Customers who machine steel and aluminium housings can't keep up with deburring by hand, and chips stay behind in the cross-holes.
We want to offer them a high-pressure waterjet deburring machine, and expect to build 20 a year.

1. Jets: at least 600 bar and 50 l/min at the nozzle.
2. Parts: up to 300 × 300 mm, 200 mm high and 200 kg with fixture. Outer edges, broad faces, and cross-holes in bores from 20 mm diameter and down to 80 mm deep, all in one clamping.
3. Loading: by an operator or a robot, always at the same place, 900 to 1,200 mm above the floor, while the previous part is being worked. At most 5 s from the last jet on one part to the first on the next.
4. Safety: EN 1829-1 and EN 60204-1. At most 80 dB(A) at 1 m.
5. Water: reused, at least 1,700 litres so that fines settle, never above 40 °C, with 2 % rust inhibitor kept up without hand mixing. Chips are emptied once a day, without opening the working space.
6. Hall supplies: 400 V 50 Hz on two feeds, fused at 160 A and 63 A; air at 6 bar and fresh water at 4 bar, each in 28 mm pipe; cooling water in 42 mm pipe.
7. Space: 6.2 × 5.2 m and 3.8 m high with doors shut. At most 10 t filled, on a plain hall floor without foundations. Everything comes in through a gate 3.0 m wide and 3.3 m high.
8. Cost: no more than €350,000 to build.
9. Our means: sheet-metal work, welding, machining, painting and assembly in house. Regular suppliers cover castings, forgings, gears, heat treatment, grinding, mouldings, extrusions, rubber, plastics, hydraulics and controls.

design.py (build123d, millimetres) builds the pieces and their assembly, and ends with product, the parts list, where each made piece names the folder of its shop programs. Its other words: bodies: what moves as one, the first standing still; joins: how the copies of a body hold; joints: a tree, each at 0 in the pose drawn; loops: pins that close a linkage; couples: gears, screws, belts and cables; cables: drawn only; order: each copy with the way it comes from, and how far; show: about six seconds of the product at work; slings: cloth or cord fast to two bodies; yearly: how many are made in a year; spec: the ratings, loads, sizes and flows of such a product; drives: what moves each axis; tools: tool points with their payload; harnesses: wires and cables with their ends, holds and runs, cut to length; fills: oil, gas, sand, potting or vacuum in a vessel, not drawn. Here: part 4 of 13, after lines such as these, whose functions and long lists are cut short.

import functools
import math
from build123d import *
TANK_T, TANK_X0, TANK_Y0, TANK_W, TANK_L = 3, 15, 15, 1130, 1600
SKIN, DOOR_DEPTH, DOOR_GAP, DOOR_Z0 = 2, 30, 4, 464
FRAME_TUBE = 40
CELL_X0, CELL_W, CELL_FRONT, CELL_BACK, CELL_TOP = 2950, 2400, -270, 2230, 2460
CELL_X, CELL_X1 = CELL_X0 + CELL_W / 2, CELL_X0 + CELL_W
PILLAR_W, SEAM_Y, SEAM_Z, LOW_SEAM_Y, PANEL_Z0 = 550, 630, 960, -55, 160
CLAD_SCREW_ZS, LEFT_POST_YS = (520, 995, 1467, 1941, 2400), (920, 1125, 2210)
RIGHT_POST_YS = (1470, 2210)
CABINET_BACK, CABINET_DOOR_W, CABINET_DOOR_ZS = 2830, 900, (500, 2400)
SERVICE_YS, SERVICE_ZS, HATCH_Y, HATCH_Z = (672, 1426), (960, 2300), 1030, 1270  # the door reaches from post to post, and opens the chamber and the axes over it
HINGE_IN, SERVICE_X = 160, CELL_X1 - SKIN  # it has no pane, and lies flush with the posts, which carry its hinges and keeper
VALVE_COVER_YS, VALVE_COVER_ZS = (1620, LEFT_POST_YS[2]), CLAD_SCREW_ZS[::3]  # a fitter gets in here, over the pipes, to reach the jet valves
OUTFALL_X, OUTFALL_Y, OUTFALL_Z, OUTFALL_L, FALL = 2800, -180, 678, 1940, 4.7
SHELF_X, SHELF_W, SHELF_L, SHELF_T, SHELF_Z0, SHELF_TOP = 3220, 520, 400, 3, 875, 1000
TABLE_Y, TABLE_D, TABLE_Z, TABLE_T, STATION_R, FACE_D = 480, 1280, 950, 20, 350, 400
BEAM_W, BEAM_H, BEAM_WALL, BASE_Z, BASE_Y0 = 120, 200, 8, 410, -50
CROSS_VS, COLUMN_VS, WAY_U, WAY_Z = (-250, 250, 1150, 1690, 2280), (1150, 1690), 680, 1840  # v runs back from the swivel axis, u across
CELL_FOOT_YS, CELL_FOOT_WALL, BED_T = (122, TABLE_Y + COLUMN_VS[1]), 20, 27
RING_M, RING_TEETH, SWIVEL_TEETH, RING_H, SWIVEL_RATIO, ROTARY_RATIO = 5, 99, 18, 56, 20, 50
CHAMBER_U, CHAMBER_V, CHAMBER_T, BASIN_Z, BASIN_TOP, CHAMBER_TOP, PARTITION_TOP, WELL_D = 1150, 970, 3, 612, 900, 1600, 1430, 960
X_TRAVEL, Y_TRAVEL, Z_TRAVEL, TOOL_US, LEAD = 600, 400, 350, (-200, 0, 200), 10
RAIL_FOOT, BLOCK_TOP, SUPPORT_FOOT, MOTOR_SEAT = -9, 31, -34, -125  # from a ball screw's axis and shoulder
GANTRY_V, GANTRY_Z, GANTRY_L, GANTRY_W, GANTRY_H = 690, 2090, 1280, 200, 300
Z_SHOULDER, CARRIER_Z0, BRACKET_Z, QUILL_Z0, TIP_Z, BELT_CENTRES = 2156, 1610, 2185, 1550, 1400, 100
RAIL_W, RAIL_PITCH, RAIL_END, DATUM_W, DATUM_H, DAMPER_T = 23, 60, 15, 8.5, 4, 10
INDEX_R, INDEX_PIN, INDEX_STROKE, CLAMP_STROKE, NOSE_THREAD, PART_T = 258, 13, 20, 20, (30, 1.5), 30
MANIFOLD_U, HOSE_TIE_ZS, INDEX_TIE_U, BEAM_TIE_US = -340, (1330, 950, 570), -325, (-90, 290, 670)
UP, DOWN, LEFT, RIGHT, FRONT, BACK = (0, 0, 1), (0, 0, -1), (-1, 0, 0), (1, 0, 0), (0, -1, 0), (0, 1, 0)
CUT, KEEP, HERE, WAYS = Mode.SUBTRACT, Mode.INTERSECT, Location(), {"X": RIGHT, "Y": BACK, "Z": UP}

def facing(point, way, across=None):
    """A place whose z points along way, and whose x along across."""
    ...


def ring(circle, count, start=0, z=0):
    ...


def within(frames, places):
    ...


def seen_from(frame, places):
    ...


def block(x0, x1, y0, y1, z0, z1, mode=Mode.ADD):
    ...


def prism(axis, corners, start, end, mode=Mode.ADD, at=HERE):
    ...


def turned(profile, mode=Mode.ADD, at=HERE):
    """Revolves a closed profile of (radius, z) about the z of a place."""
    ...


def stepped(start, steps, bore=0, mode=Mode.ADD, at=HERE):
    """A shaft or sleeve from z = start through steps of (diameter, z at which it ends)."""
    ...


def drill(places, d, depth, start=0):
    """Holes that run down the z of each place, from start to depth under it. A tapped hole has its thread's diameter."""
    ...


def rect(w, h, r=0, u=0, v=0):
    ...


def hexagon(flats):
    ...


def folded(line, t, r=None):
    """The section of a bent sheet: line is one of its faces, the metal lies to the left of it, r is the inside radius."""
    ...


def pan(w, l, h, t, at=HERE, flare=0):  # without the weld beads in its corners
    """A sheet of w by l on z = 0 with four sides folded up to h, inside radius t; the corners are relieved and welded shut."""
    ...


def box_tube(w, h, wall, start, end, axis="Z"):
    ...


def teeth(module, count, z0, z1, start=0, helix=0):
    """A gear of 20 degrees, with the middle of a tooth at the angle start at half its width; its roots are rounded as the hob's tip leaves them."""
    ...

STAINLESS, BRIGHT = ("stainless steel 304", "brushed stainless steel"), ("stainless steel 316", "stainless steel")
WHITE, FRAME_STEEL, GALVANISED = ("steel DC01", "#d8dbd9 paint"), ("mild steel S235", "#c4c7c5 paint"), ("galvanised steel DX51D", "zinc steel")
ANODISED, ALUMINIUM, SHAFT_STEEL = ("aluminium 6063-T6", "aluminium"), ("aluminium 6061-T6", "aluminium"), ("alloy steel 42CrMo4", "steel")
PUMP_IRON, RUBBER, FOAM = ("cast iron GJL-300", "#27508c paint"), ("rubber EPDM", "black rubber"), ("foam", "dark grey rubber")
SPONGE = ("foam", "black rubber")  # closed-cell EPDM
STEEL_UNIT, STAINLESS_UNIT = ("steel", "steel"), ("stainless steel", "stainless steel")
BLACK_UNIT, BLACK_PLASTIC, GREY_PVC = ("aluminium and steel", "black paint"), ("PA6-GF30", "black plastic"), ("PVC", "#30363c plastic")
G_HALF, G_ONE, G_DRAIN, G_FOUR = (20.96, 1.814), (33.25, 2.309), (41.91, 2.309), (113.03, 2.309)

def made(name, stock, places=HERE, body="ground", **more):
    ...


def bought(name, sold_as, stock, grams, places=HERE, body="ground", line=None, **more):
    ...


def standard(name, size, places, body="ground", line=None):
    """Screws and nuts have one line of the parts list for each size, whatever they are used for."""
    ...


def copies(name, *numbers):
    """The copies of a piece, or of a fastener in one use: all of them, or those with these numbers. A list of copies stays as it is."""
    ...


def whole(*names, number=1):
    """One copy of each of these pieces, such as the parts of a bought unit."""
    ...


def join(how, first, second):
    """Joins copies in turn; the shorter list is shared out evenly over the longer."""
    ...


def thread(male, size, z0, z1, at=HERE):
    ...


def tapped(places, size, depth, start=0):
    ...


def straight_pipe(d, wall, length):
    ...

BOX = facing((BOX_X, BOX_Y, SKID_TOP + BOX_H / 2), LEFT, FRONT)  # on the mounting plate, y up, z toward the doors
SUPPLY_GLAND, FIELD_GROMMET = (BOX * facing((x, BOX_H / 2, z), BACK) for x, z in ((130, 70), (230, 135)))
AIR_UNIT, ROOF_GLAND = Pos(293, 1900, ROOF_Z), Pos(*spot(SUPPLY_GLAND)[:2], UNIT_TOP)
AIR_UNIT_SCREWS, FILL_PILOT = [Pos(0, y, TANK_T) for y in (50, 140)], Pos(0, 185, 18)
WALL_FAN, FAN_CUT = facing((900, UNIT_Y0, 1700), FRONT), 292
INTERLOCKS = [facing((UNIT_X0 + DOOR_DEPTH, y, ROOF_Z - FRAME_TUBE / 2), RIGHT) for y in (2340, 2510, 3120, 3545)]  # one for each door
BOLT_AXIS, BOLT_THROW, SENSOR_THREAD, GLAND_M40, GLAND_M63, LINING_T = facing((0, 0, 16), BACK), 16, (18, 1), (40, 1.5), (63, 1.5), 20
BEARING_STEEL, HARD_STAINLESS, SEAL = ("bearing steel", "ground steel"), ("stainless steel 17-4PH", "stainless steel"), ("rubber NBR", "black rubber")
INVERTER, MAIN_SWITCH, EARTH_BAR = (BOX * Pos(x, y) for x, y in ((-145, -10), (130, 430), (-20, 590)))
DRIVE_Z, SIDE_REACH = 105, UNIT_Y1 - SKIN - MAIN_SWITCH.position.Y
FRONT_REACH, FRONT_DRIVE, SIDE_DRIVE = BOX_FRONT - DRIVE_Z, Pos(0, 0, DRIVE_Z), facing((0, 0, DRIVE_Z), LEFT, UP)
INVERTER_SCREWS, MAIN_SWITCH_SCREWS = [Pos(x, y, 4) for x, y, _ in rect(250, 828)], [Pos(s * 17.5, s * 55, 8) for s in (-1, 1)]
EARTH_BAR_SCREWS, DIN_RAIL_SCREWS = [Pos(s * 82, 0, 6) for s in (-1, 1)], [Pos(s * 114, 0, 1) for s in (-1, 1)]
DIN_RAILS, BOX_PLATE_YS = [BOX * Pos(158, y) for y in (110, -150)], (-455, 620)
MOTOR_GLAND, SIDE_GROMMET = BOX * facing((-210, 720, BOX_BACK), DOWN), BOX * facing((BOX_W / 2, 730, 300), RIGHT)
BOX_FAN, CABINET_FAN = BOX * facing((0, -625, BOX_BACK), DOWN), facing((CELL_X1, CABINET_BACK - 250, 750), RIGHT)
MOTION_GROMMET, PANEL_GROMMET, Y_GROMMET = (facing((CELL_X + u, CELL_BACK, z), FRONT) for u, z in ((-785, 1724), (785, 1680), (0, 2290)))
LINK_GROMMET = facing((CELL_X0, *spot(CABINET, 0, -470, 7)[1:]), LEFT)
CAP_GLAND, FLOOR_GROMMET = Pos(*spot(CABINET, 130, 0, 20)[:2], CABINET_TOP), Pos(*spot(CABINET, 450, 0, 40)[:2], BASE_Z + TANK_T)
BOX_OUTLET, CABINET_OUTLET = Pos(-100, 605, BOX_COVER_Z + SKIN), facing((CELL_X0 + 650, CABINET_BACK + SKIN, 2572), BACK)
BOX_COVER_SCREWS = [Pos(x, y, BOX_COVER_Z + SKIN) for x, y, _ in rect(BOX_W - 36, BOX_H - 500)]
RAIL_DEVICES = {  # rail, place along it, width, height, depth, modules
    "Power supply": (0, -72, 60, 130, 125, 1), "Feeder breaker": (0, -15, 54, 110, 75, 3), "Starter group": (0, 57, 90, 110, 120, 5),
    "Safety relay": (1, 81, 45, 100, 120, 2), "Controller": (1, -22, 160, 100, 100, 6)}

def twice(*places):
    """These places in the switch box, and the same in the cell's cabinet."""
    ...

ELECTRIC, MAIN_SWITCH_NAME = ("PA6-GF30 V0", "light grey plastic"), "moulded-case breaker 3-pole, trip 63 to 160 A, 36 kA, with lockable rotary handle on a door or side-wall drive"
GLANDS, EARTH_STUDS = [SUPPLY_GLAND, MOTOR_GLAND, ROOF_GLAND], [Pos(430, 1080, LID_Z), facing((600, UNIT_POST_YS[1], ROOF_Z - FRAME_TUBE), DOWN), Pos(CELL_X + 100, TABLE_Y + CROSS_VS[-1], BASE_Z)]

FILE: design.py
bought("Box gasket", "self-adhesive EPDM sponge strip 3 thick, 4.4 m", SPONGE, 50, BOX)
standard("Box cover screw", "ISO7380 M5x8", within([BOX], BOX_COVER_SCREWS))
bought("Inverter", "frequency inverter 75 kW, 400 V, 145 A, with safe torque off, top entry, 290 x 850 x 320", ("aluminium and PC-ABS V0", "dark grey plastic"), 56000, INVERTER)
SWITCHES, SWITCH_BODIES = ["Unit switch", "Main switch"], ["main switch", "cell switch"]
for name, place in zip(SWITCHES, twice(MAIN_SWITCH)):
    bought(name, MAIN_SWITCH_NAME, ("BMC", "dark grey plastic"), 1900, place)
bought("Main switch handle", MAIN_SWITCH_NAME, ("PA6 and steel", "red plastic"), 350,
       [place * way * Pos(0, 0, reach) for place, way, reach in zip(twice(MAIN_SWITCH), (SIDE_DRIVE, FRONT_DRIVE), (SIDE_REACH, FRONT_REACH))], SWITCH_BODIES)
standard("Main switch screw", "ISO4762 M5x16", within(twice(MAIN_SWITCH), MAIN_SWITCH_SCREWS))
bought("Earth bar", "earth bar, 6 screw terminals to 95 mm2", ("brass", "brass"), 700, twice(EARTH_BAR))
standard("Inverter screw", "ISO7380 M6x12", within([INVERTER], INVERTER_SCREWS))
standard("Earth bar screw", "ISO7380 M6x12", within(twice(EARTH_BAR), EARTH_BAR_SCREWS))
bought("DIN rail", "top-hat rail 35 x 7.5, 244 long", ("steel", "zinc steel"), 85, twice(*DIN_RAILS))
standard("DIN rail screw", "ISO7380 M5x8", within(twice(*DIN_RAILS), DIN_RAIL_SCREWS))
for name, sold_as, grams in (("Power supply", "rail power supply 3 x 400 V to 24 V 10 A with fused outputs", 1100), ("Feeder breaker", "circuit breaker 3-pole C16, 400 V, 25 kA", 360),
                             ("Starter group", "five motor starters 400 V 4 A with overload protection and safe shut-off, on one feed bar", 1200),
                             ("Safety relay", "configurable stop and guard monitor 24 V, 45 wide, ten two-channel inputs, six safe outputs", 235),
                             ("Controller", "controller 24 V with 16 inputs, 16 outputs, 8 analogue inputs and fieldbus", 650)):
    rail_number, along = RAIL_DEVICES[name][:2]
    bought(name, sold_as, ELECTRIC, grams, twice(DIN_RAILS[rail_number] * Pos(along)))
    join("snap", name, copies("DIN rail")[rail_number::2])
bought("Filter fan", "snap-in filter fan, cut-out 292, 700 m3/h, 24 V 60 W", ("ABS V0", "light grey plastic"), 4400, [BOX_FAN, CABINET_FAN])
bought("Outlet filter", "snap-in outlet filter with mat, cut-out 292, IP54", ("ABS V0", "light grey plastic"), 900, [BOX * BOX_OUTLET, CABINET_OUTLET])
bought("Exhaust fan", "snap-in exhaust fan 250 with finger grille, cut-out 292, 1900 m3/h, 24 V 105 W", ("ABS V0", "light grey plastic"), 3900, WALL_FAN)
bought("Cable gland", "brass cable gland M63 x 1.5, cable 34 to 45 mm, IP68", ("brass", "nickel"), 550, GLANDS, threads=[thread(True, GLAND_M63, 0, -11)])
bought("Gland lock nut", "lock nut M63 x 1.5, brass", ("brass", "nickel"), 37,
       [gland * facing((0, 0, -t), DOWN) for gland, t in zip(GLANDS, (SKIN, SKIN, TANK_T))], threads=[thread(False, GLAND_M63, 0, 5)])
bought("Box grommet", "multi-cable membrane grommet for a 40 mm hole, IP65, panel 2 to 3 mm", RUBBER, 9,
       [FIELD_GROMMET, SIDE_GROMMET, MOTION_GROMMET, PANEL_GROMMET, Y_GROMMET, LINK_GROMMET, FLOOR_GROMMET])
bought("Supply gland", "brass cable gland M40 x 1.5 with O-ring, cable 19 to 28 mm, IP68", ("brass", "nickel"), 190, CAP_GLAND, threads=[thread(True, GLAND_M40, 0, -9)])
bought("Air unit", "air service unit G1/2, two lockable stations, with a terminal of two 3/2 solenoid valves 24 V", ("aluminium", "grey paint"), 3100, AIR_UNIT, threads=tapped(AIR_UNIT_SCREWS, 6, 15, TANK_T))
standard("Air unit screw", "ISO7380 M6x12", within([AIR_UNIT], AIR_UNIT_SCREWS))
SAFETY_SWITCH, SWITCH_STUD = ("coded magnetic safety switch M18 x 1, 2 NC, 24 V, plug M12", STAINLESS_UNIT, 70), [thread(True, SENSOR_THREAD, 1, FRAME_TUBE)]
bought("Interlock", *SAFETY_SWITCH, INTERLOCKS, threads=SWITCH_STUD)
bought("Earth stud", "weld-on earth stud M6 with collar, stainless", ("stainless steel 304", "stainless steel"), 9, EARTH_STUDS, threads=[thread(True, 6, 4, 20)])
standard("Earth nut", "ISO4032 M6", within(EARTH_STUDS, [Pos(0, 0, 5)]))
for first, second in (("Box floor", "Box shell"), ("Box lid", "Box shell"), ("Box plate", "Box shell"), ("Earth stud", ["Tank deck-1", "Unit cross rail-2", "Cross beam-5"])):
    join("weld", first, second)
join("snap", "Filter fan", whole("Box shell", "Cabinet shell"))
join("snap", "Exhaust fan", "Unit near wall")
join("snap", "Outlet filter", whole("Box cover", "Cabinet back"))
join("glue", "Box gasket", "Box shell")


# ======== Cell: welded frame
CELL = Pos(CELL_X, TABLE_Y)  # on the floor under the swivel axis
BASE_U, BASE_L, FLOOR_T = CELL_W / 2 - SKIN - BEAM_W / 2, CABINET_BACK - BASE_Y0, 3
CELL_FOOT_Z, TIE_Z = BASE_Z - BEAM_H - 100, WAY_Z - BEAM_H
CELL_FEET = [Pos(CELL_X + s * BASE_U, y, CELL_FOOT_Z) for s in (-1, 1) for y in CELL_FOOT_YS]
BED_Z, WAY_END = BASE_Z + BED_T, COLUMN_VS[1] + BEAM_W / 2 - 2
SWIVEL_DRIVE = Pos(RING_M * (RING_TEETH + SWIVEL_TEETH) / 2, 0, BASE_Z + 15)
RING_INNER_BOLTS, RING_OUTER_BOLTS, DISC_BOLTS = ring(368, 12, 0, RING_H - 10), ring(455, 10, 18, 20), ring(455, 5, 18, TABLE_Z - 12)
GEARBOX_SCREWS = within(ring(130, 4, 45), [facing((0, 0, -10), DOWN)])
CABINET_BOLTS = [Pos(CELL_X + s * BASE_U, y, BASE_Z + FLOOR_T) for s in (-1, 1) for y in (2330, 2730)]
TIE_SCREWS = [Pos(s * 105, s * 25) for s in (-1, 1)]  # the front tie carries the manifold, the rear one the valve terminal
CLAD_U, CLAD_RAIL_Z, CELL_ROOF_YS = CELL_W / 2 - SKIN - FRAME_TUBE / 2, CELL_TOP - SKIN - FRAME_TUBE / 2, (1050, 2120)
FRONT_POST_Y, BAY_SCREW_US = SEAM_Y + FRAME_TUBE / 2, (-450, 450)
# A guard lock stands on the face that its bolt leaves, z along the bolt, x toward its seat
LOCK_SEAT, LOCK_GAP, LOCK_STROKE, LOCK_SENSOR = 41, 7, 14, -28
SERVICE_LOCK = facing((SERVICE_X - 17, RIGHT_POST_YS[0] - FRAME_TUBE / 2 - LOCK_SEAT, SERVICE_ZS[1] + LOCK_GAP), DOWN, BACK)
LOCK_HOLES, LOCK_SOCKET = [facing((LOCK_SEAT, -5, z), RIGHT) for z in (-20, -70)], facing((14, -42, -60), FRONT)


def on_cell(places):
    return within([CELL], places)


def make_floor_tray():  # in two halves, as no sheet is as wide
    with BuildPart() as part:
        pan(CELL_W + 20, CABINET_BACK + 270, 55, FLOOR_T)
        split(bisect_by=Plane.XZ)
    return part.part


def make_cell_mount():
    floor = FLOOR_T - CELL_FOOT_Z
    with BuildPart() as part:
        turned([(0, floor), (60, floor), (60, floor + 25, 8), (10, floor + 45), (10, 50), (0, 50)])
        prism("Z", hexagon(30), -16, 0)
    return part.part


def make_cell_foot():
    with BuildPart() as part:
        box_tube(200, 100, CELL_FOOT_WALL, -BEAM_W / 2, BEAM_W / 2, "X")
        drill([HERE], 20, 50)  # tapped for the mount, whose lower nut locks the height
    return part.part


def beam(length, axis):
    with BuildPart() as part:
        box_tube(BEAM_W, BEAM_H, BEAM_WALL, -length / 2, length / 2, axis)
    return part.part


def make_base_beam():
    with BuildPart() as part:
        box_tube(BEAM_W, BEAM_H, BEAM_WALL, 0, BASE_L, "Y")
        drill([Pos(0, bolt.position.Y - BASE_Y0, BEAM_H / 2) for bolt in CABINET_BOLTS[:2]], 8, BEAM_WALL)
    return part.part


def make_cross_beam():
    with BuildPart() as part:
        add(beam(2 * BASE_U - BEAM_W, "X"))
        tie_holes([facing((INDEX_TIE_U, BEAM_W / 2, BEAM_H / 4), BACK, UP)], 20, BEAM_WALL)
    return part.part


def make_column():
    with BuildPart() as part:
        box_tube(BEAM_H, BEAM_W, BEAM_WALL, 0, TIE_Z - BEAM_H - BASE_Z)
        tie_holes([facing((BEAM_H / 2, 0, z - BASE_Z), RIGHT, UP) for z in HOSE_TIE_ZS], 20, BEAM_WALL)
    return part.part


def make_column_tie():
    with BuildPart() as part:
        add(beam(2 * WAY_U + BEAM_H, "X"))
        drill(within([Pos(MANIFOLD_U, 0, BEAM_H / 2)], TIE_SCREWS), 8, BEAM_WALL)
        tie_holes([facing((u, -BEAM_W / 2, BEAM_H / 4), FRONT) for u in BEAM_TIE_US], 20, BEAM_WALL)
    return part.part


WAY_V0, SCREW_BEAM_V0 = 300, 740


def make_way_beam():
    return beam(WAY_END - WAY_V0, "Y")


def make_screw_beam():
    return beam(WAY_END - SCREW_BEAM_V0, "Y")


def make_table_bed():
    with BuildPart() as part:
        prism("Z", rect(900, 580, 20), BASE_Z, BED_Z)
        Hole(150)
        drill([SWIVEL_DRIVE], 110, 15, -15)
        drill([SWIVEL_DRIVE], 170, 15)
        drill(within([SWIVEL_DRIVE], GEARBOX_SCREWS), 8, 25)
        drill(within([Pos(0, 0, BED_Z)], RING_INNER_BOLTS), 12, 80)
    return part.part


def make_basin_leg():
    with BuildPart() as part:
        box_tube(FRAME_TUBE, FRAME_TUBE, 3, 0, BASIN_Z - BASE_Z)
    return part.part


def make_cladding_post():
    with BuildPart() as part:
        box_tube(FRAME_TUBE, FRAME_TUBE, 4, 0, CLAD_RAIL_Z - FRAME_TUBE / 2 - BASE_Z)
        drill([facing((20, 0, z - BASE_Z), RIGHT) for z in CLAD_SCREW_ZS], 8, 4)
        drill([facing((0, 20, z - BASE_Z), BACK) for z in CLAD_SCREW_ZS[::4]], 8, 4)
        drill(seen_from(Pos(CELL_X + CLAD_U, RIGHT_POST_YS[0], BASE_Z), within([SERVICE_LOCK], LOCK_HOLES)), 6.6, 0, -FRAME_TUBE)
    return part.part


def make_cladding_rail():
    with BuildPart() as part:
        box_tube(FRAME_TUBE, FRAME_TUBE, 3, 0, CELL_BACK - SEAM_Y, "Y")
        drill([Pos(0, y - SEAM_Y, 20) for y in CELL_ROOF_YS], 6, 3)
    return part.part


def make_roof_bar():
    with BuildPart() as part:
        box_tube(FRAME_TUBE, FRAME_TUBE, 3, FRAME_TUBE / 2 - CLAD_U, CLAD_U - FRAME_TUBE / 2, "X")
        drill([Pos(u, 0, FRAME_TUBE / 2) for u in BAY_SCREW_US], 6, 3)
    return part.part


TRAY_SEAM = (CABINET_BACK - 230) / 2
made("Floor tray", STAINLESS, within([Pos(CELL_X, TRAY_SEAM)], ring(0, 2)))
join("weld", "Floor tray-1", "Floor tray-2")
bought("Cell mount", "levelling foot 120, stud M20 with lower nut, 2000 kg", ("steel", "zinc steel"), 2600, CELL_FEET, threads=[thread(True, 20, 0, 50)])
join("rests", "Cell mount", [f"Floor tray-{1 + (foot.position.Y > TRAY_SEAM)}" for foot in CELL_FEET])
made("Cell foot", FRAME_STEEL, within(CELL_FEET, [Pos(0, 0, 50)]))
made("Base beam", FRAME_STEEL, [Pos(CELL_X + s * BASE_U, BASE_Y0, BASE_Z - BEAM_H / 2) for s in (-1, 1)])
made("Cross beam", FRAME_STEEL, on_cell([Pos(0, v, BASE_Z - BEAM_H / 2) for v in CROSS_VS]))
made("Column", FRAME_STEEL, on_cell([Pos(s * WAY_U, v, BASE_Z) for v in COLUMN_VS for s in (-1, 1)]))
made("Column tie", FRAME_STEEL, on_cell([Pos(0, v, TIE_Z - BEAM_H / 2) for v in COLUMN_VS]))
made("Way beam", FRAME_STEEL, on_cell([Pos(s * WAY_U, (WAY_V0 + WAY_END) / 2, WAY_Z - BEAM_H / 2) for s in (-1, 1)]))
made("Screw beam", FRAME_STEEL, CELL * Pos(0, (SCREW_BEAM_V0 + WAY_END) / 2, WAY_Z - BEAM_H / 2))
made("Table bed", FRAME_STEEL, CELL)
made("Basin leg", FRAME_STEEL, [Pos(CELL_X + s * (BASE_U - 20), y, BASE_Z) for s in (-1, 1) for y in (0, 1350)])
made("Cladding post", FRAME_STEEL, [Pos(CELL_X + s * CLAD_U, y, BASE_Z) * Rot(0, 0, 90 - 90 * s if y > FRONT_POST_Y else -90)
                                    for s, ys in ((-1, (*LEFT_POST_YS, VALVE_COVER_YS[0])), (1, RIGHT_POST_YS)) for y in (FRONT_POST_Y, *ys)])
made("Cladding rail", FRAME_STEEL, [Pos(CELL_X + s * CLAD_U, SEAM_Y, CLAD_RAIL_Z) for s in (-1, 1)])
made("Roof bar", FRAME_STEEL, [Pos(CELL_X, FRONT_POST_Y, CLAD_RAIL_Z), *(Pos(CELL_X, y, CLAD_RAIL_Z + SKIN) for y in RIGHT_POST_YS)])  # the first lies under the bay wall's flange
for first, second in (("Cell foot", "Base beam"), ("Cross beam", "Base beam-1"), ("Cross beam", "Base beam-2"), ("Column", copies("Cross beam", 3, 4)), ("Column", "Column tie"),
                      ("Way beam", "Column tie-1"), ("Way beam", "Column tie-2"), ("Screw beam", "Column tie"), ("Table bed", copies("Cross beam", 1, 2)), ("Basin leg", "Base beam"),
                      *((copies("Cladding post", *posts), f"{name}-{side}") for side, posts in ((1, (1, 2, 3, 4, 5)), (2, (6, 7, 8))) for name in ("Base beam", "Cladding rail")),
                      ("Roof bar", "Cladding rail-1"), ("Roof bar", "Cladding rail-2")):
    join("weld", first, second)

# ---- Wet chamber
BASIN_V0, PILLAR_U = CELL_FRONT + SKIN - TABLE_Y, CELL_W / 2 - PILLAR_W
OUTFALL_STUB = facing((CELL_X - CHAMBER_U, OUTFALL_Y, OUTFALL_Z), LEFT)
APRON_BOLTS = [facing((CELL_X + u, CELL_FRONT, 850), FRONT) for u in BAY_SCREW_US]
PILLAR_BOLTS = [facing((CELL_X + s * (PILLAR_U + PILLAR_W / 2 - 1) + u, CELL_FRONT, 850), FRONT) for s in (-1, 1) for u in (-170, 170)]
BULKHEAD_SCREWS = [facing((CELL_X + u, TABLE_Y - CHAMBER_T - SKIN, CHAMBER_TOP - 25), FRONT) for u in BAY_SCREW_US]
HATCH = facing((CELL_X + CHAMBER_U, HATCH_Y, HATCH_Z), RIGHT)
HATCH_W, HATCH_H, HATCH_R, HATCH_D, HATCH_SEAL_T = 540, 500, 30, 39, 10
EXTRACTOR = Pos(975, 850, CHAMBER_TOP + CHAMBER_T)
EXTRACTOR_SCREWS = ring(180, 3, 0, 8)
FLOOR_FALL, DECK_H, REVEAL_Z0 = 0.05, 55, TABLE_Z - TABLE_T - 3
BASIN_WINDOWS = [rect(400, 600, 40, u, v) for u in (-820, 820) for v in (-290, 510)]  # the room under the sloping floor is dry and open, and its seams can be seen
SHELF_SCREWS = [facing((SHELF_X + s * (SHELF_W / 2 - 30), CELL_FRONT - SHELF_T, 940), FRONT) for s in (-1, 1)]
SHOE_SCREW = facing((CELL_X0, -90, 927), LEFT)


def make_basin():
    with BuildPart() as part:
        pan(2 * CHAMBER_U, CHAMBER_V - BASIN_V0, BASIN_TOP - BASIN_Z, CHAMBER_T, Pos(0, (CHAMBER_V + BASIN_V0) / 2, BASIN_Z))
        drill([Pos(0, 0, BASIN_Z + CHAMBER_T)], WELL_D - 2 * CHAMBER_T, CHAMBER_T)
        for window in BASIN_WINDOWS:
            prism("Z", window, BASIN_Z, BASIN_Z + CHAMBER_T, CUT)
        drill(seen_from(CELL, [OUTFALL_STUB]), 100, CHAMBER_T)
        drill(seen_from(CELL, APRON_BOLTS + PILLAR_BOLTS), 6, 6)
    return part.part


def make_basin_floor():
    """It falls both ways to the outfall's invert, so that the jets' water carries the chips out. It is welded watertight all round, to the basin and to the well's collar."""
    u, front, back, lean = CHAMBER_U - CHAMBER_T, BASIN_V0 + CHAMBER_T, CHAMBER_V - CHAMBER_T, CHAMBER_T * FLOOR_FALL

    def on_floor(x, y):
        return Vector(x, y, OUTFALL_Z - 55 + FLOOR_FALL * (x + u + y - front))

    slope = Plane(on_floor(0, 0), x_dir=(1, -1, 0), z_dir=(-FLOOR_FALL, -FLOOR_FALL, 1))
    with BuildPart() as part:
        extrude(Face(Wire.make_polygon([on_floor(x, y) for x, y in ((-u, front), (u - lean, front), (u - lean, back - lean), (-u, back - lean))])), CHAMBER_T, -slope.z_dir)
        prism("Z", rect(WELL_D + 0.4, WELL_D + 2.9, WELL_D / 2 + 0.2), -CHAMBER_T, 0, CUT, slope.location)
    return part.part


def make_bay_deck():
    """It shuts the basin off from the loading bay, and backs the shelf. Its rear flange and the table's skirt make a labyrinth under the disc."""
    with BuildPart() as part:
        pan(CELL_W - 2 * SKIN, -CHAMBER_T - BASIN_V0, DECK_H, CHAMBER_T, Pos(0, (BASIN_V0 - CHAMBER_T) / 2, BASIN_TOP))
        prism("Z", rect(WELL_D + 40, WELL_D + 60, WELL_D / 2 + 20), BASIN_TOP, SEAM_Z, CUT)
        prism("Y", partition_edge(PARTITION_GAP + CHAMBER_T + 1.5, REVEAL_Z0), -10, 0, CUT)  # clear of the reveal
        drill(seen_from(CELL, SHELF_SCREWS), 6, 12)
        drill(seen_from(CELL, [SHOE_SCREW]), 6, 6)
    return part.part


def make_well_collar():
    return straight_pipe(WELL_D, CHAMBER_T, TABLE_Z - TABLE_T - 10 - BASIN_Z - CHAMBER_T)


def make_outfall_stub():
    return straight_pipe(G_FOUR[0], 6.5, 95)


def make_chamber_shell():
    with BuildPart() as part:
        prism("Z", folded([(CHAMBER_U, 0), (CHAMBER_U, CHAMBER_V), (-CHAMBER_U, CHAMBER_V), (-CHAMBER_U, 0)], CHAMBER_T), BASIN_TOP, CHAMBER_TOP)
        prism("Z", rect(HATCH_W, HATCH_H, HATCH_R), -CHAMBER_T, 0, CUT, CELL.inverse() * HATCH)
    return part.part


def make_chamber_front():
    with BuildPart() as part:
        block(-CHAMBER_U, CHAMBER_U, -CHAMBER_T, 0, BASIN_TOP, CHAMBER_TOP)
        prism("Y", partition_edge(PARTITION_GAP + CHAMBER_T, BASIN_TOP), -CHAMBER_T, 0, CUT)
        drill(seen_from(CELL, BULKHEAD_SCREWS), 6, 6)
    return part.part


def make_chamber_roof():
    with BuildPart() as part:
        block(-CHAMBER_U, CHAMBER_U, -CHAMBER_T, CHAMBER_V, CHAMBER_TOP, CHAMBER_TOP + CHAMBER_T)
        prism("Z", rect(X_TRAVEL + 2 * TOOL_US[2] + 100, Y_TRAVEL + 100, 30, 0, STATION_R), CHAMBER_TOP, CELL_TOP, CUT)
        drill([EXTRACTOR], 140, CHAMBER_T)
        drill(within([EXTRACTOR], EXTRACTOR_SCREWS), 6, 12)
    return part.part


def make_hatch_collar():
    with BuildPart() as part:
        prism("Z", rect(HATCH_W + 2 * CHAMBER_T, HATCH_H + 2 * CHAMBER_T, HATCH_R + CHAMBER_T), 0, HATCH_D)
        prism("Z", rect(HATCH_W, HATCH_H, HATCH_R), 0, HATCH_D, CUT)
    return part.part


def make_hatch_seal():
    with BuildPart() as part:
        prism("Z", rect(HATCH_W + 16, HATCH_H + 16, HATCH_R + 8), 0, HATCH_SEAL_T)  # the collar squeezes it to 7
        prism("Z", rect(HATCH_W - 10, HATCH_H - 10, HATCH_R - 5), 0, HATCH_SEAL_T, CUT)
    return part.part


def make_mist_extractor():
    with BuildPart() as part:
        turned([(70, 0), (100, 0), (100, 8), (75, 8), (75, 90), (160, 150), (160, 620, 30), (80, 640), (80, 850), (70, 850)])
        drill(EXTRACTOR_SCREWS, 6.6, 8)
    return part.part


for name in ("Basin", "Basin floor", "Bay deck", "Chamber shell", "Chamber front", "Chamber roof"):
    made(name, STAINLESS, CELL)
made("Well collar", STAINLESS, CELL * Pos(0, 0, BASIN_Z + CHAMBER_T))
made("Outfall stub", STAINLESS, OUTFALL_STUB, threads=[thread(True, G_FOUR, 50, 95)])
made("Hatch collar", STAINLESS, HATCH)
made("Hatch seal", SPONGE, facing((SERVICE_X - SKIN, HATCH_Y, HATCH_Z), LEFT), "service door")
bought("Mist extractor", "centrifugal mist extractor 600 m3/h, 400 V 0.55 kW", ("steel", "grey paint"), 28000, CELL * EXTRACTOR)
standard("Extractor screw", "ISO7380 M6x12", within([CELL * EXTRACTOR], EXTRACTOR_SCREWS))
for first, second in (("Well collar", "Basin"), ("Outfall stub", "Basin"), ("Chamber shell", "Basin"), ("Chamber front", "Chamber shell"), ("Chamber roof", "Chamber shell"),
                      ("Chamber roof", "Chamber front"), ("Hatch collar", "Chamber shell"), ("Basin leg", "Basin"),
                      ("Basin floor", whole("Basin", "Well collar")), ("Bay deck", whole("Basin", "Chamber front"))):
    join("weld", first, second)
join("glue", "Hatch seal", "Service door-1")

# ---- Servo motors: flange on z = 0, shaft along z, one socket for power, brake and encoder toward +y
SERVOS = {60: (70, 5.5, 50, 3, 7.5, 14, 30, 100, 56), 80: (90, 6.6, 70, 3, 8, 19, 35, 150, 76), 130: (145, 9, 110, 6, 12, 22, 55, 156, 90)}  # circle, hole, spigot, its height, flange, shaft, its length, body, encoder


def servo_screws(size):
    return within(ring(SERVOS[size][0], 4, 45), [facing((0, 0, -SERVOS[size][4]), DOWN)])


def servo_socket(size):
    return facing((0, 0.65 * size, 50 - SERVOS[size][7]), BACK)


def servo_housing(size):
    circle, hole, spigot, high, flange, shaft, _, length, encoder = SERVOS[size]
    with BuildPart() as part:
        prism("Z", rect(size, size, 0.06 * size), 30 - length, 0)
        for corner in ring(circle, 4, 45):
            prism("Z", rect(40, 60, 0, 20 - hole), -length, -flange, CUT, corner)
        stepped(-length, [(min(encoder, circle - 2 * hole - 1), -flange), (spigot, high)])
        prism("Z", rect(0.3 * size, 0.3 * size, 3), -size / 2, 0, at=servo_socket(size))
        drill(servo_screws(size), hole, flange)
        stepped(-40.05, [(shaft + 10.1, -9.95), (shaft + 0.1, high)], mode=CUT)
    return part.part


def servo_shaft(size):
    shaft, length = SERVOS[size][5:7]
    with BuildPart() as part:
        stepped(-40, [(shaft + 10, -10), (shaft, length)])
    return part.part


def clamp_slit(bore, outside, z0, z1):
    """The slit of a clamp hub, with the screw that draws it shut."""
    screw = facing((4, (bore + outside) / 4, (z0 + z1) / 2), RIGHT)
    block(-0.5, 0.5, 0, outside, z0, z1, CUT)
    drill([screw], 7.5, 0, -outside)
    stepped(-8, [(4, 0), (7, 4)], at=screw)


def make_swivel_motor():
    return servo_housing(130)


def make_swivel_motor_shaft():
    return servo_shaft(130)


def make_axis_motor():
    return servo_housing(80)


def make_axis_motor_shaft():
    return servo_shaft(80)


def make_lance_motor():
    return servo_housing(60)


def make_lance_motor_shaft():
    return servo_shaft(60)


# ---- Swivel table with its two rotary tables
STATIONS = [Pos(0, s * STATION_R, TABLE_Z) for s in (1, -1)]  # at work, at loading
RING_TOP, DISC_Z0, FACE_Z, FACE_T, FACE_SINK, FACE_CIRCLES, REST_H = BED_Z + RING_H, TABLE_Z - TABLE_T, 30, 25, 13, (340, 220), 50
REDUCER_SCREWS, FACE_SCREWS, REST_PLACES = ring(188, 4, 45, 10), ring(80, 6), ring(FACE_CIRCLES[0], 4, 45)[:2] + ring(FACE_CIRCLES[1], 1, 270)
PARTITION_SCREWS = within(ring(0, 2), [Pos(u, 28, TABLE_Z + CHAMBER_T) for u in (-170, 570)])
# The partition's top lies above the highest jet. Down its sides, its rims and the reveal leave a slit 4 wide and 60 long, which no jet can enter as far as the lip in its middle
PARTITION_CORNER, PARTITION_RIM, PARTITION_FOOT, PARTITION_GAP, REVEAL_W, LIP_T, LIP_SQUEEZED, LIP_W = 140, 30, 45, 4, 70, 3, 2.5, 50
LIP_SCREWS = within(ring(0, 2), [facing((u, LIP_SQUEEZED / 2 + CHAMBER_T, z), BACK) for u, z in ((TABLE_D / 2 - 28, 1230), (270, PARTITION_TOP - 28))])
SWIVEL_MOTOR, ROTARY_MOTOR = Pos(0, 0, -166), Pos(0, 0, -110)
COLUMN_D, COLUMN_L, CABLE_HOLE, CABLE_HOLE_Z, COLUMN_TIE_Z = 406.4, DISC_Z0 - RING_TOP - 40, 70, 850, 710
FLANGE_D, FLANGE_BORE, LIP_PRESS, DISC_EYES = 480, 390, 1.5, ring(1160, 3, 30, TABLE_Z)
INDEX = facing((-INDEX_R, 0, RING_TOP + 10), RIGHT)  # z toward the swivel axis, y up
INDEX_NOTCHES = [rect(50, INDEX_PIN, 6, s * FLANGE_D / 2) for s in (-1, 1)]  # for both ends of the swing; they take the pin at any height
INDEX_PORT, INDEX_SOCKET, TABLE_PORT = facing((27.5, 0, -48), RIGHT), facing((35, 0, -85), RIGHT), facing((-70, 0, -45), LEFT)
PINION_BORE, PINION_KEY_W, PINION_KEY_TOP, STATION_BORE = 32, 10, 19.3, 140.1
SWIVEL_KEYWAY = rect(PINION_KEY_TOP, PINION_KEY_W, 0.5, PINION_KEY_TOP / 2)


def make_slewing_inner_ring():
    with BuildPart() as part:
        stepped(0, [(412, 20), (424, 36), (412, RING_H - 10)], 342)
        drill(RING_INNER_BOLTS, 14, RING_H)
    return part.part


def make_slewing_outer_ring():
    with BuildPart() as part:
        teeth(RING_M, RING_TEETH, 10, RING_H)
        stepped(10, [(414, 19.95), (424.2, 36.05), (414, RING_H)], mode=CUT)
        drill(RING_OUTER_BOLTS, 14, 20, -RING_H)
        drill(RING_OUTER_BOLTS, 20, 20, 5)
    return part.part


def make_swivel_gearbox():
    with BuildPart() as part:
        stepped(-166, [(112, -10), (110, 12)])
        prism("Z", rect(115, 115, 8), -10, 0)
        prism("Z", rect(130, 130, 8), -166, -146)
        drill(GEARBOX_SCREWS, 9, 10)
        drill(within([SWIVEL_MOTOR], servo_screws(130)), 8, 32)
        stepped(-166, [(110, -159), (24, -104)], mode=CUT)
        stepped(-102.05, [(50.1, -9.95), (32.1, 12)], mode=CUT)
        stepped(-150.05, [(44.1, -102)], mode=CUT)
    return part.part


def make_swivel_gearbox_shaft():
    with BuildPart() as part:
        stepped(-102, [(50, -10), (PINION_BORE, 13), (40, 20), (PINION_BORE + 0.02, 64)])  # k6; the washer draws the pinion onto the shoulder
        prism("Z", rect(8, PINION_KEY_W - 0.04, 0.6, 15), 22, 62)
        drill([Pos(0, 0, 64)], 12, 24)
    return part.part


def make_swivel_gearbox_hub():
    with BuildPart() as part:
        stepped(-150, [(44, -102.1)], 22)
        clamp_slit(22, 44, -150, -132)
    return part.part


def make_swivel_pinion():
    with BuildPart() as part:
        teeth(RING_M, SWIVEL_TEETH, 20, 65, 180 / SWIVEL_TEETH)
        Hole(PINION_BORE / 2)
        prism("Z", SWIVEL_KEYWAY, 20, 65, CUT)  # keyed hub 32
    return part.part


def make_pinion_washer():
    return straight_pipe(44, 15.25, 4)


def make_swivel_flange():
    with BuildPart() as part:
        stepped(0, [(FLANGE_D, 20)], FLANGE_BORE)
        drill(RING_OUTER_BOLTS, 12, 20)
        for notch in INDEX_NOTCHES:
            prism("Z", notch, 0, 20, CUT)
    return part.part


def make_index_stand():
    with BuildPart() as part:
        block(-35, 35, BED_Z - INDEX.position.Z, 30, -30, 0)
        drill([HERE], NOSE_THREAD[0], 30)
    return part.part


def make_index_cylinder():
    """Its spring shoots the pin, air draws it; a switch reports that it is home."""
    with BuildPart() as part:
        stepped(-105, [(55, -40), (NOSE_THREAD[0], 0)])
        prism("Z", hexagon(46), -40, -30)
        stepped(-12, [(12, 0)], at=INDEX_SOCKET)
        stepped(-67.05 - INDEX_STROKE, [(40.1, -54.95), (20, -44), (INDEX_PIN + 0.05, 0)], mode=CUT)
        drill([INDEX_PORT], 4, 20)
    return part.part


def make_index_pin():
    r, tip = INDEX_PIN / 2 - 0.02, INDEX_R - FLANGE_D / 2 + 16
    with BuildPart() as part:
        turned([(0, -67), (20, -67), (20, -55), (r, -55), (r, tip - 4), (r - 1.5, tip), (0, tip)])
    return part.part


def make_swivel_column():
    hole = facing((-COLUMN_D / 2, 0, CABLE_HOLE_Z - RING_TOP - 20), LEFT)
    with BuildPart() as part:
        stepped(0, [(COLUMN_D, COLUMN_L)], COLUMN_D - 2 * BEAM_WALL)
        drill([hole], CABLE_HOLE, 2 * BEAM_WALL)
        tie_holes([facing((-COLUMN_D / 2, 0, COLUMN_TIE_Z - RING_TOP - 20), LEFT, UP)], 20, 2 * BEAM_WALL)
    return part.part


def make_swivel_disc():
    with BuildPart() as part:
        stepped(DISC_Z0, [(TABLE_D, TABLE_Z)])
        drill(STATIONS, STATION_BORE, TABLE_T)
        drill(within(STATIONS, REDUCER_SCREWS), 8, 30)
        drill(DISC_BOLTS, 13.5, TABLE_T)
        drill(DISC_BOLTS, 20, 0, -TABLE_T)
        drill(DISC_EYES, 12, TABLE_T)  # for eye bolts
        drill(PARTITION_SCREWS, 8, 24)
    return part.part


def make_table_skirt():
    return straight_pipe(WELL_D + 30, CHAMBER_T, 50)


def partition_edge(out=0, foot=TABLE_Z):
    """The corners of the partition's outline, from its right foot over the top to the left, moved so far outward."""
    u, top, cut = TABLE_D / 2 + out, PARTITION_TOP + out, PARTITION_CORNER + out * (1 - math.tan(math.pi / 8))
    half = [(u, foot), (u, top - cut), (u - cut, top)]
    return half + [(-u, z) for u, z in half[::-1]]


def make_partition():  # without the weld beads in its corners
    """One of two pans that stand back to back and clamp the lip between them."""
    t, back = CHAMBER_T, LIP_SQUEEZED / 2
    flat = partition_edge(-2 * t, TABLE_Z + 2 * t)
    corners = [Vector(u, back, z) for u, z in flat]
    with BuildPart() as part:
        prism("Y", flat, back, back + t)
        for start, end in zip(corners, corners[1:] + corners):
            way, length, depth = (end - start).normalized(), (end - start).length, PARTITION_FOOT if start == corners[-1] else PARTITION_RIM
            edge = facing(start, tuple(way), (way.Z, 0, -way.X))
            prism("Z", folded([(-1, 0), (2 * t, 0), (2 * t, depth)], t), t, length - t, at=edge)
            prism("Z", rect(t, depth - 2 * t, 0, 1.5 * t, depth / 2 + t), -1, length + 1, at=edge)
        drill(PARTITION_SCREWS[:2], 9, t)
        drill(LIP_SCREWS[:2], 6.6, t)
        drill(LIP_SCREWS[2:], 6, 12)
    return part.part


def make_partition_lip():
    """It stands on the swivel axis, so that it presses on the middle of the reveal at both ends of the swing."""
    feet = [(s * TABLE_D / 2, z) for s in (-1, 1) for z in (DISC_Z0 - 2, TABLE_Z)[::-s]]
    with BuildPart() as part:
        prism("Y", partition_edge(PARTITION_GAP + LIP_PRESS, DISC_Z0 - 2) + feet, -LIP_T / 2, LIP_T / 2)
        prism("Y", partition_edge(-LIP_W, TABLE_Z + LIP_W), -LIP_T, LIP_T, CUT)
        drill(LIP_SCREWS, 6.6, 12)
    return part.part


def make_chamber_reveal():
    with BuildPart() as part:
        prism("Y", folded(partition_edge(PARTITION_GAP, REVEAL_Z0)[::-1], CHAMBER_T), -REVEAL_W / 2, REVEAL_W / 2)
    return part.part


def make_rotary_gearbox():
    with BuildPart() as part:
        stepped(-110, [(115, -70), (140, 0), (208, 10), (136, 24)])
        stepped(0, [(172.4, 2.4)], 164, CUT)  # an O-ring on the disc keeps the drive well dry
        drill(REDUCER_SCREWS, 9, 10)
        drill(within([ROTARY_MOTOR], servo_screws(80)), 6, 22)
        stepped(-110, [(70, -106), (21, -100.05), (40.1, -70), (110.1, 0.05), (100.1, 24)], mode=CUT)
        drill([TABLE_PORT], 4, 20)
    return part.part


def make_rotary_gearbox_flange():
    with BuildPart() as part:
        stepped(-69.95, [(110, 0), (99.97, FACE_Z)])  # spigot 100 h7
        drill(within([Pos(0, 0, FACE_Z)], FACE_SCREWS), 8, 18)
        stepped(-3, [(110, 3)], 104, CUT, Pos(0, 0, TABLE_PORT.position.Z))  # the clamp's air comes in by this groove
        drill([TABLE_PORT], 4, 70)
        drill([Pos(0, 0, FACE_Z)], 6, FACE_Z - TABLE_PORT.position.Z + 3)
    return part.part


def make_rotary_gearbox_hub():
    with BuildPart() as part:
        stepped(-100, [(40, -70.05)], 19)
        clamp_slit(19, 40, -100, -85)
    return part.part


def make_face_plate():
    top = Pos(0, 0, FACE_T)
    with BuildPart() as part:
        stepped(-3, [(120, 0), (FACE_D, FACE_T)])
        drill([HERE], 100, 3)
        drill(within([top], FACE_SCREWS), 9, FACE_T)
        drill(within([top], FACE_SCREWS), 15, FACE_SINK)
        drill([top * hole for circle in FACE_CIRCLES for hole in ring(circle, 8)], 12, FACE_T)
        drill(within([top], ring(280, 2)), 10, FACE_T)  # pin holes H7
        drill([top], NOSE_THREAD[0], FACE_T)
    return part.part


def make_fixture_rest():  # three carry the workpiece, and two of them locate it
    with BuildPart() as part:
        turned([(0, -20), (4.8, -20), (6, -18.8), (6, -3), (4.7, -3), (4.7, 0), (20, 0), (20, REST_H), (13.95, REST_H), (13.95, REST_H + 10), (12, REST_H + 14), (0, REST_H + 14)])
        drill([facing((0, 20, REST_H / 2), BACK)], 10, 40)  # for the tommy bar
    return part.part


def make_swing_clamp():
    """Its springs pull the arm down on the part; air lifts it, and a helical groove turns it into line with the part's window."""
    with BuildPart() as part:
        stepped(-20, [(NOSE_THREAD[0], 0), (62, 38)])
        prism("Z", hexagon(46), 38, 46)
        stepped(-20, [(6, 2), (50.1, 14.05 + CLAMP_STROKE), (16.1, 46)], mode=CUT)
    return part.part


def make_swing_clamp_arm():
    seat = REST_H + PART_T
    half = [(45, seat + 2), (45, seat), (60, seat), (60, seat + 7), (14, seat + 14)]
    with BuildPart() as part:
        stepped(4, [(50, 14), (16, seat + 14)])
        prism("Y", half + [(-x, z) for x, z in half[::-1]], -11, 11)
        prism("Z", hexagon(17), seat + 14, seat + 19)
    return part.part


def on_stations(*places):
    return on_cell(within(STATIONS, places or [HERE]))


TABLES, TABLE_MOTORS, TABLE_CLAMPS = ["work table", "load table"], ["work table motor", "load table motor"], ["clamp 1", "clamp 2"]
INDEX_UNIT = "pneumatic locking cylinder, bore 40, pin 13, stroke 20, spring to lock, nose M30 x 1.5, with switch 24 V"
CLAMP_UNIT = "stainless pneumatic swing clamp cylinder with double arm, bore 50, stud M30 x 1.5, spring to clamp, 600 N"
SLEWING_RING, SWIVEL_GEARBOX = "light slewing ring 414 race, 12 and 10 holes, outside teeth m5 z99, 23 kN m", "planetary gearbox 115 with clamp hub 22, ratio 20, 290 N m"
ROTARY_GEARBOX, SERVO_130 = "sealed planetary gearbox 140 with output flange, one air passage and clamp hub 19, ratio 50, 400 N m", "servo motor 130, plain shaft, 400 V 1.5 kW, 2000 rpm"
SERVO_80, SERVO_60 = "servo motor 80 with brake, plain shaft, 400 V 0.75 kW, 3000 rpm", "servo motor 60, plain shaft, 400 V 0.4 kW, 3000 rpm"
GREY_UNIT = ("steel and aluminium", "grey paint")
bought("Slewing inner ring", SLEWING_RING, ("alloy steel 42CrMo4", "grey paint"), 15274, CELL * Pos(0, 0, BED_Z))
bought("Slewing outer ring", SLEWING_RING, ("alloy steel 42CrMo4", "grey paint"), 20383, CELL * Pos(0, 0, BED_Z), "swivel")
standard("Slewing inner bolt", "ISO4762 M12x70", within([CELL * Pos(0, 0, BED_Z)], RING_INNER_BOLTS))
standard("Slewing outer bolt", "ISO4762 M12x70", within([CELL * Pos(0, 0, BED_Z)], within(RING_OUTER_BOLTS, [facing((0, 0, -5), DOWN)])), "swivel")
bought("Swivel gearbox", SWIVEL_GEARBOX, GREY_UNIT, 7605, CELL * SWIVEL_DRIVE, threads=tapped(within([SWIVEL_MOTOR], servo_screws(130)), 8, 32, 12))
bought("Swivel gearbox shaft", SWIVEL_GEARBOX, STEEL_UNIT, 810, CELL * SWIVEL_DRIVE, "swivel pinion", threads=[thread(False, 12, 64, 40)])
bought("Swivel gearbox hub", SWIVEL_GEARBOX, STEEL_UNIT, 550, CELL * SWIVEL_DRIVE, "swivel motor")
standard("Swivel gearbox screw", "ISO4762 M8x25", within([CELL * SWIVEL_DRIVE], GEARBOX_SCREWS))
bought("Swivel motor", SERVO_130, BLACK_UNIT, 6130, CELL * SWIVEL_DRIVE * SWIVEL_MOTOR)
bought("Swivel motor shaft", SERVO_130, STEEL_UNIT, 390, CELL * SWIVEL_DRIVE * SWIVEL_MOTOR, "swivel motor")
standard("Swivel motor screw", "ISO4762 M8x25", within([CELL * SWIVEL_DRIVE * SWIVEL_MOTOR], servo_screws(130)))
made("Swivel pinion", SHAFT_STEEL, CELL * SWIVEL_DRIVE, "swivel pinion")
bought("Pinion washer", "large washer ISO 7094 12, 13.5 x 44 x 4", STEEL_UNIT, 42, CELL * SWIVEL_DRIVE * Pos(0, 0, 65), "swivel pinion")
standard("Pinion screw", "ISO4762 M12x25", CELL * SWIVEL_DRIVE * Pos(0, 0, 69), "swivel pinion")
made("Swivel flange", FRAME_STEEL, on_cell([Pos(0, 0, RING_TOP), Pos(0, 0, DISC_Z0 - 20)]), "swivel")
made("Swivel column", FRAME_STEEL, CELL * Pos(0, 0, RING_TOP + 20), "swivel")
made("Index stand", FRAME_STEEL, CELL * INDEX)
bought("Index cylinder", INDEX_UNIT, GREY_UNIT, 650, CELL * INDEX, threads=[thread(True, NOSE_THREAD, -30, 0)])
bought("Index pin", INDEX_UNIT, STEEL_UNIT, 190, CELL * INDEX, "index pin")
made("Swivel disc", STAINLESS, CELL, "swivel")
made("Table skirt", STAINLESS, CELL * Pos(0, 0, DISC_Z0 - 50), "swivel")
standard("Disc bolt", "ISO4762 M12x25", on_cell(DISC_BOLTS), "swivel")
made("Chamber reveal", STAINLESS, CELL)
join("weld", "Chamber reveal", "Chamber front")
made("Partition", STAINLESS, on_cell(ring(0, 2)), "swivel")
standard("Lip screw", "ISO7380 M6x12", on_cell(LIP_SCREWS), "swivel")
made("Partition lip", RUBBER, CELL, "swivel")
standard("Partition screw", "ISO7380 M8x16", on_cell(PARTITION_SCREWS), "swivel")
bought("Rotary gearbox", ROTARY_GEARBOX, STAINLESS_UNIT, 9500, on_stations(), "swivel", threads=tapped(within([ROTARY_MOTOR], servo_screws(80)), 6, 22, 8))
bought("Rotary gearbox flange", ROTARY_GEARBOX, STAINLESS_UNIT, 4200, on_stations(), TABLES, threads=tapped(within([Pos(0, 0, FACE_Z)], FACE_SCREWS), 8, 18))
bought("Rotary gearbox hub", ROTARY_GEARBOX, STEEL_UNIT, 300, on_stations(), TABLE_MOTORS)
standard("Rotary gearbox O-ring", "ORING 165x3", on_stations(Pos(0, 0, 1.2)), "swivel", line="O-ring 165x3")
standard("Rotary gearbox screw", "ISO4762 M8x25", on_stations(*REDUCER_SCREWS), "swivel")
made("Face plate", STAINLESS, on_stations(Pos(0, 0, FACE_Z)), TABLES)
standard("Face plate screw", "ISO4762 M8x25", on_stations(*within([Pos(0, 0, FACE_Z + FACE_T - FACE_SINK)], FACE_SCREWS)), TABLES)
made("Fixture rest", HARD_STAINLESS, on_stations(*within([Pos(0, 0, FACE_Z + FACE_T)], REST_PLACES)), TABLES, threads=[thread(True, 12, -3, -20)])
bought("Swing clamp", CLAMP_UNIT, STAINLESS_UNIT, 680, on_stations(Pos(0, 0, FACE_Z + FACE_T)), TABLES, threads=[thread(True, NOSE_THREAD, 0, -20)])
bought("Swing clamp arm", CLAMP_UNIT, STAINLESS_UNIT, 480, on_stations(Pos(0, 0, FACE_Z + FACE_T)), TABLE_CLAMPS)
for first, second in (("Swivel column", "Swivel flange"), ("Table skirt", "Swivel disc"), ("Index stand", "Table bed")):
    join("weld", first, second)
join("glue", "Partition lip", "Partition-1")
join("clamp", "Swivel gearbox hub", "Swivel motor shaft")
join("press", "Swivel pinion", "Swivel gearbox shaft")

# ---- Linear axes: each stands on its ball screw's shoulder, z along the thread, y away from the bed
SLIDE_FRONT, PLATE_T, CARRIER_T = 55, 20, 45  # behind the tools' axes
Z_SCREW_V = STATION_R + SLIDE_FRONT + PLATE_T + BLOCK_TOP
X_SCREW_V = Z_SCREW_V - RAIL_FOOT + CARRIER_T + BLOCK_TOP
PAD_H, RAIL_PAD, NUT_TO_HOUSING = 15, 40, 42
AXES = {  # place, thread, housing's middle, rail, rail's middle, the rails beside the screw, blocks, on, moves. The light tool slides need one rail each
    "y": (CELL * facing((0, 1295, WAY_Z + PAD_H - SUPPORT_FOOT), FRONT), 512, 255, 745, 605, (-WAY_U, WAY_U), (480, 730), "ground", "gantry"),
    "x": (CELL * facing((500, X_SCREW_V, GANTRY_Z), LEFT, DOWN), 712, 355, 1100, 500, (-115, 115), (300, 700), "gantry", "carrier"),
    **{f"z{k}": (CELL * facing((u, Z_SCREW_V, Z_SHOULDER), DOWN), 460, 53, 600, 196, (70,), (-59, 101), "carrier", f"slide {k}") for k, u in enumerate(TOOL_US, 1)}}
AXIS_PLACES, THREAD_LS, HOUSING_ZS, RAIL_LS, RAIL_ZS, RAIL_XS, BLOCK_ZS, AXIS_BEDS, AXIS_SLIDES = map(list, zip(*AXES.values()))
AXIS_SCREWS = [f"{name} screw" for name in AXES]
FIXED_SUPPORT_SCREWS = [facing((s * 35, 13, z), BACK) for z in (-29, -10) for s in (-1, 1)]
FREE_SUPPORT_SCREWS = [facing((s * 35, 13, 13), BACK) for s in (-1, 1)]
BLOCK_SCREWS = [facing((x, 53, z), BACK) for x, z, _ in rect(35, 35)]
HOUSING_SCREWS = [facing((x, BLOCK_TOP + 11, z), BACK) for x, z, _ in rect(60, 32)]
NUT_SCREWS = [Rot(0, 0, a) * facing((25.5, 0, -NUT_TO_HOUSING), DOWN) for a in (45, 135, 225, 315)]
RAIL_SEAT = rect(RAIL_PAD, 2 * DATUM_H, 0, (RAIL_W - RAIL_PAD) / 2, DATUM_H)  # it leaves the edge against which the rail is set
KEY_SLOT_X, KEY_SLOT_W, KEY_SLOT_FLOOR = -17, 12, -112  # a key reaches the coupling's clamp screw through the motor plate
KEY_SLOT = rect(KEY_SLOT_W, 50, 0, KEY_SLOT_X, 30)
Z_PLATE_SCREWS = [facing((s * 55, -38, MOTOR_SEAT), DOWN) for s in (-1, 1)]


def rail_screws(length):
    count = (length - 2 * RAIL_END) // RAIL_PITCH + 1
    return [facing((0, 13, RAIL_PITCH * (k - (count - 1) / 2)), BACK) for k in range(count)]


def rails(k):
    return [AXIS_PLACES[k] * Pos(x, RAIL_FOOT, RAIL_ZS[k]) for x in RAIL_XS[k]]


def blocks(k):
    return [AXIS_PLACES[k] * Pos(x, RAIL_FOOT, z) for x in RAIL_XS[k] for z in BLOCK_ZS[k]]


def housing(k):
    return [AXIS_PLACES[k] * Pos(0, 0, HOUSING_ZS[k])]


def free_end(k):
    return [AXIS_PLACES[k] * Pos(0, 0, THREAD_LS[k])]


def support_screws(k):
    return within([AXIS_PLACES[k]], FIXED_SUPPORT_SCREWS) + within(free_end(k), FREE_SUPPORT_SCREWS)


def every(places_of, axes=range(5)):
    return [place for k in axes for place in places_of(k)]


def counterbore(places, d, thick=PLATE_T):
    """Clearance holes for cap screws whose heads are sunk, to leave as much under them as in a plate of PLATE_T."""
    clear, head, sunk = {6: (6.6, 11, 7), 8: (9, 15, 9)}[d]
    drill(places, clear, PLATE_T - sunk)
    drill(places, head, 0, PLATE_T - sunk - thick)


def rail_section(play=0):
    side, waist = RAIL_W / 2 + play, 8.3 + play
    half = [(side, -play), (side, 10), (waist, 12.8), (waist, 15), (side, 17.6), (side, 22 + play)]
    return half + [(-u, v) for u, v in half[::-1]]


def rail(length):  # rail 25
    with BuildPart() as part:
        prism("Z", rail_section(), -length / 2, length / 2)
        drill(rail_screws(length), 7, 13)
        drill(rail_screws(length), 11, 0, -9)
    return part.part


def make_y_rail():
    return rail(RAIL_LS[0])


def make_x_rail():
    return rail(RAIL_LS[1])


def make_z_rail():
    return rail(RAIL_LS[2])


def grease_nipple(place):  # cone head DIN 71412
    prism("Z", hexagon(7), -1, 3, at=place)
    turned([(0, 3), (2.2, 3), (2.2, 5.5), (3.25, 7), (2, 9.5), (0, 9.5)], at=place)


def make_rail_block():  # square block 25
    with BuildPart() as part:
        block(-24, 24, 5.5, 40, -29, 29)
        block(-23, 23, 5.5, 38, -42, 42)
        prism("Z", rail_section(0.1), -42, 42, CUT)
        grease_nipple(Pos(0, 30, 42))
        drill(BLOCK_SCREWS, 6, 21)
    return part.part


def ball_screw(length):  # screw end 20
    with BuildPart() as part:
        stepped(-78, [(17, -53), (20, 0), (25, length), (20, length + 24)])
    return part.part


def make_y_screw():
    return ball_screw(THREAD_LS[0])


def make_x_screw():
    return ball_screw(THREAD_LS[1])


def make_z_screw():
    return ball_screw(THREAD_LS[2])


def make_ball_nut():  # ball nut 25
    with BuildPart() as part:
        stepped(-NUT_TO_HOUSING, [(62, 12 - NUT_TO_HOUSING), (39.96, 85 - NUT_TO_HOUSING)], 25.1)
        block(-40, 40, -24, 24, -50, 50, KEEP)
        grease_nipple(Rot(0, 0, 22.5) * facing((31, 0, 6 - NUT_TO_HOUSING), RIGHT))
        drill(NUT_SCREWS, 6.6, 12)
    return part.part
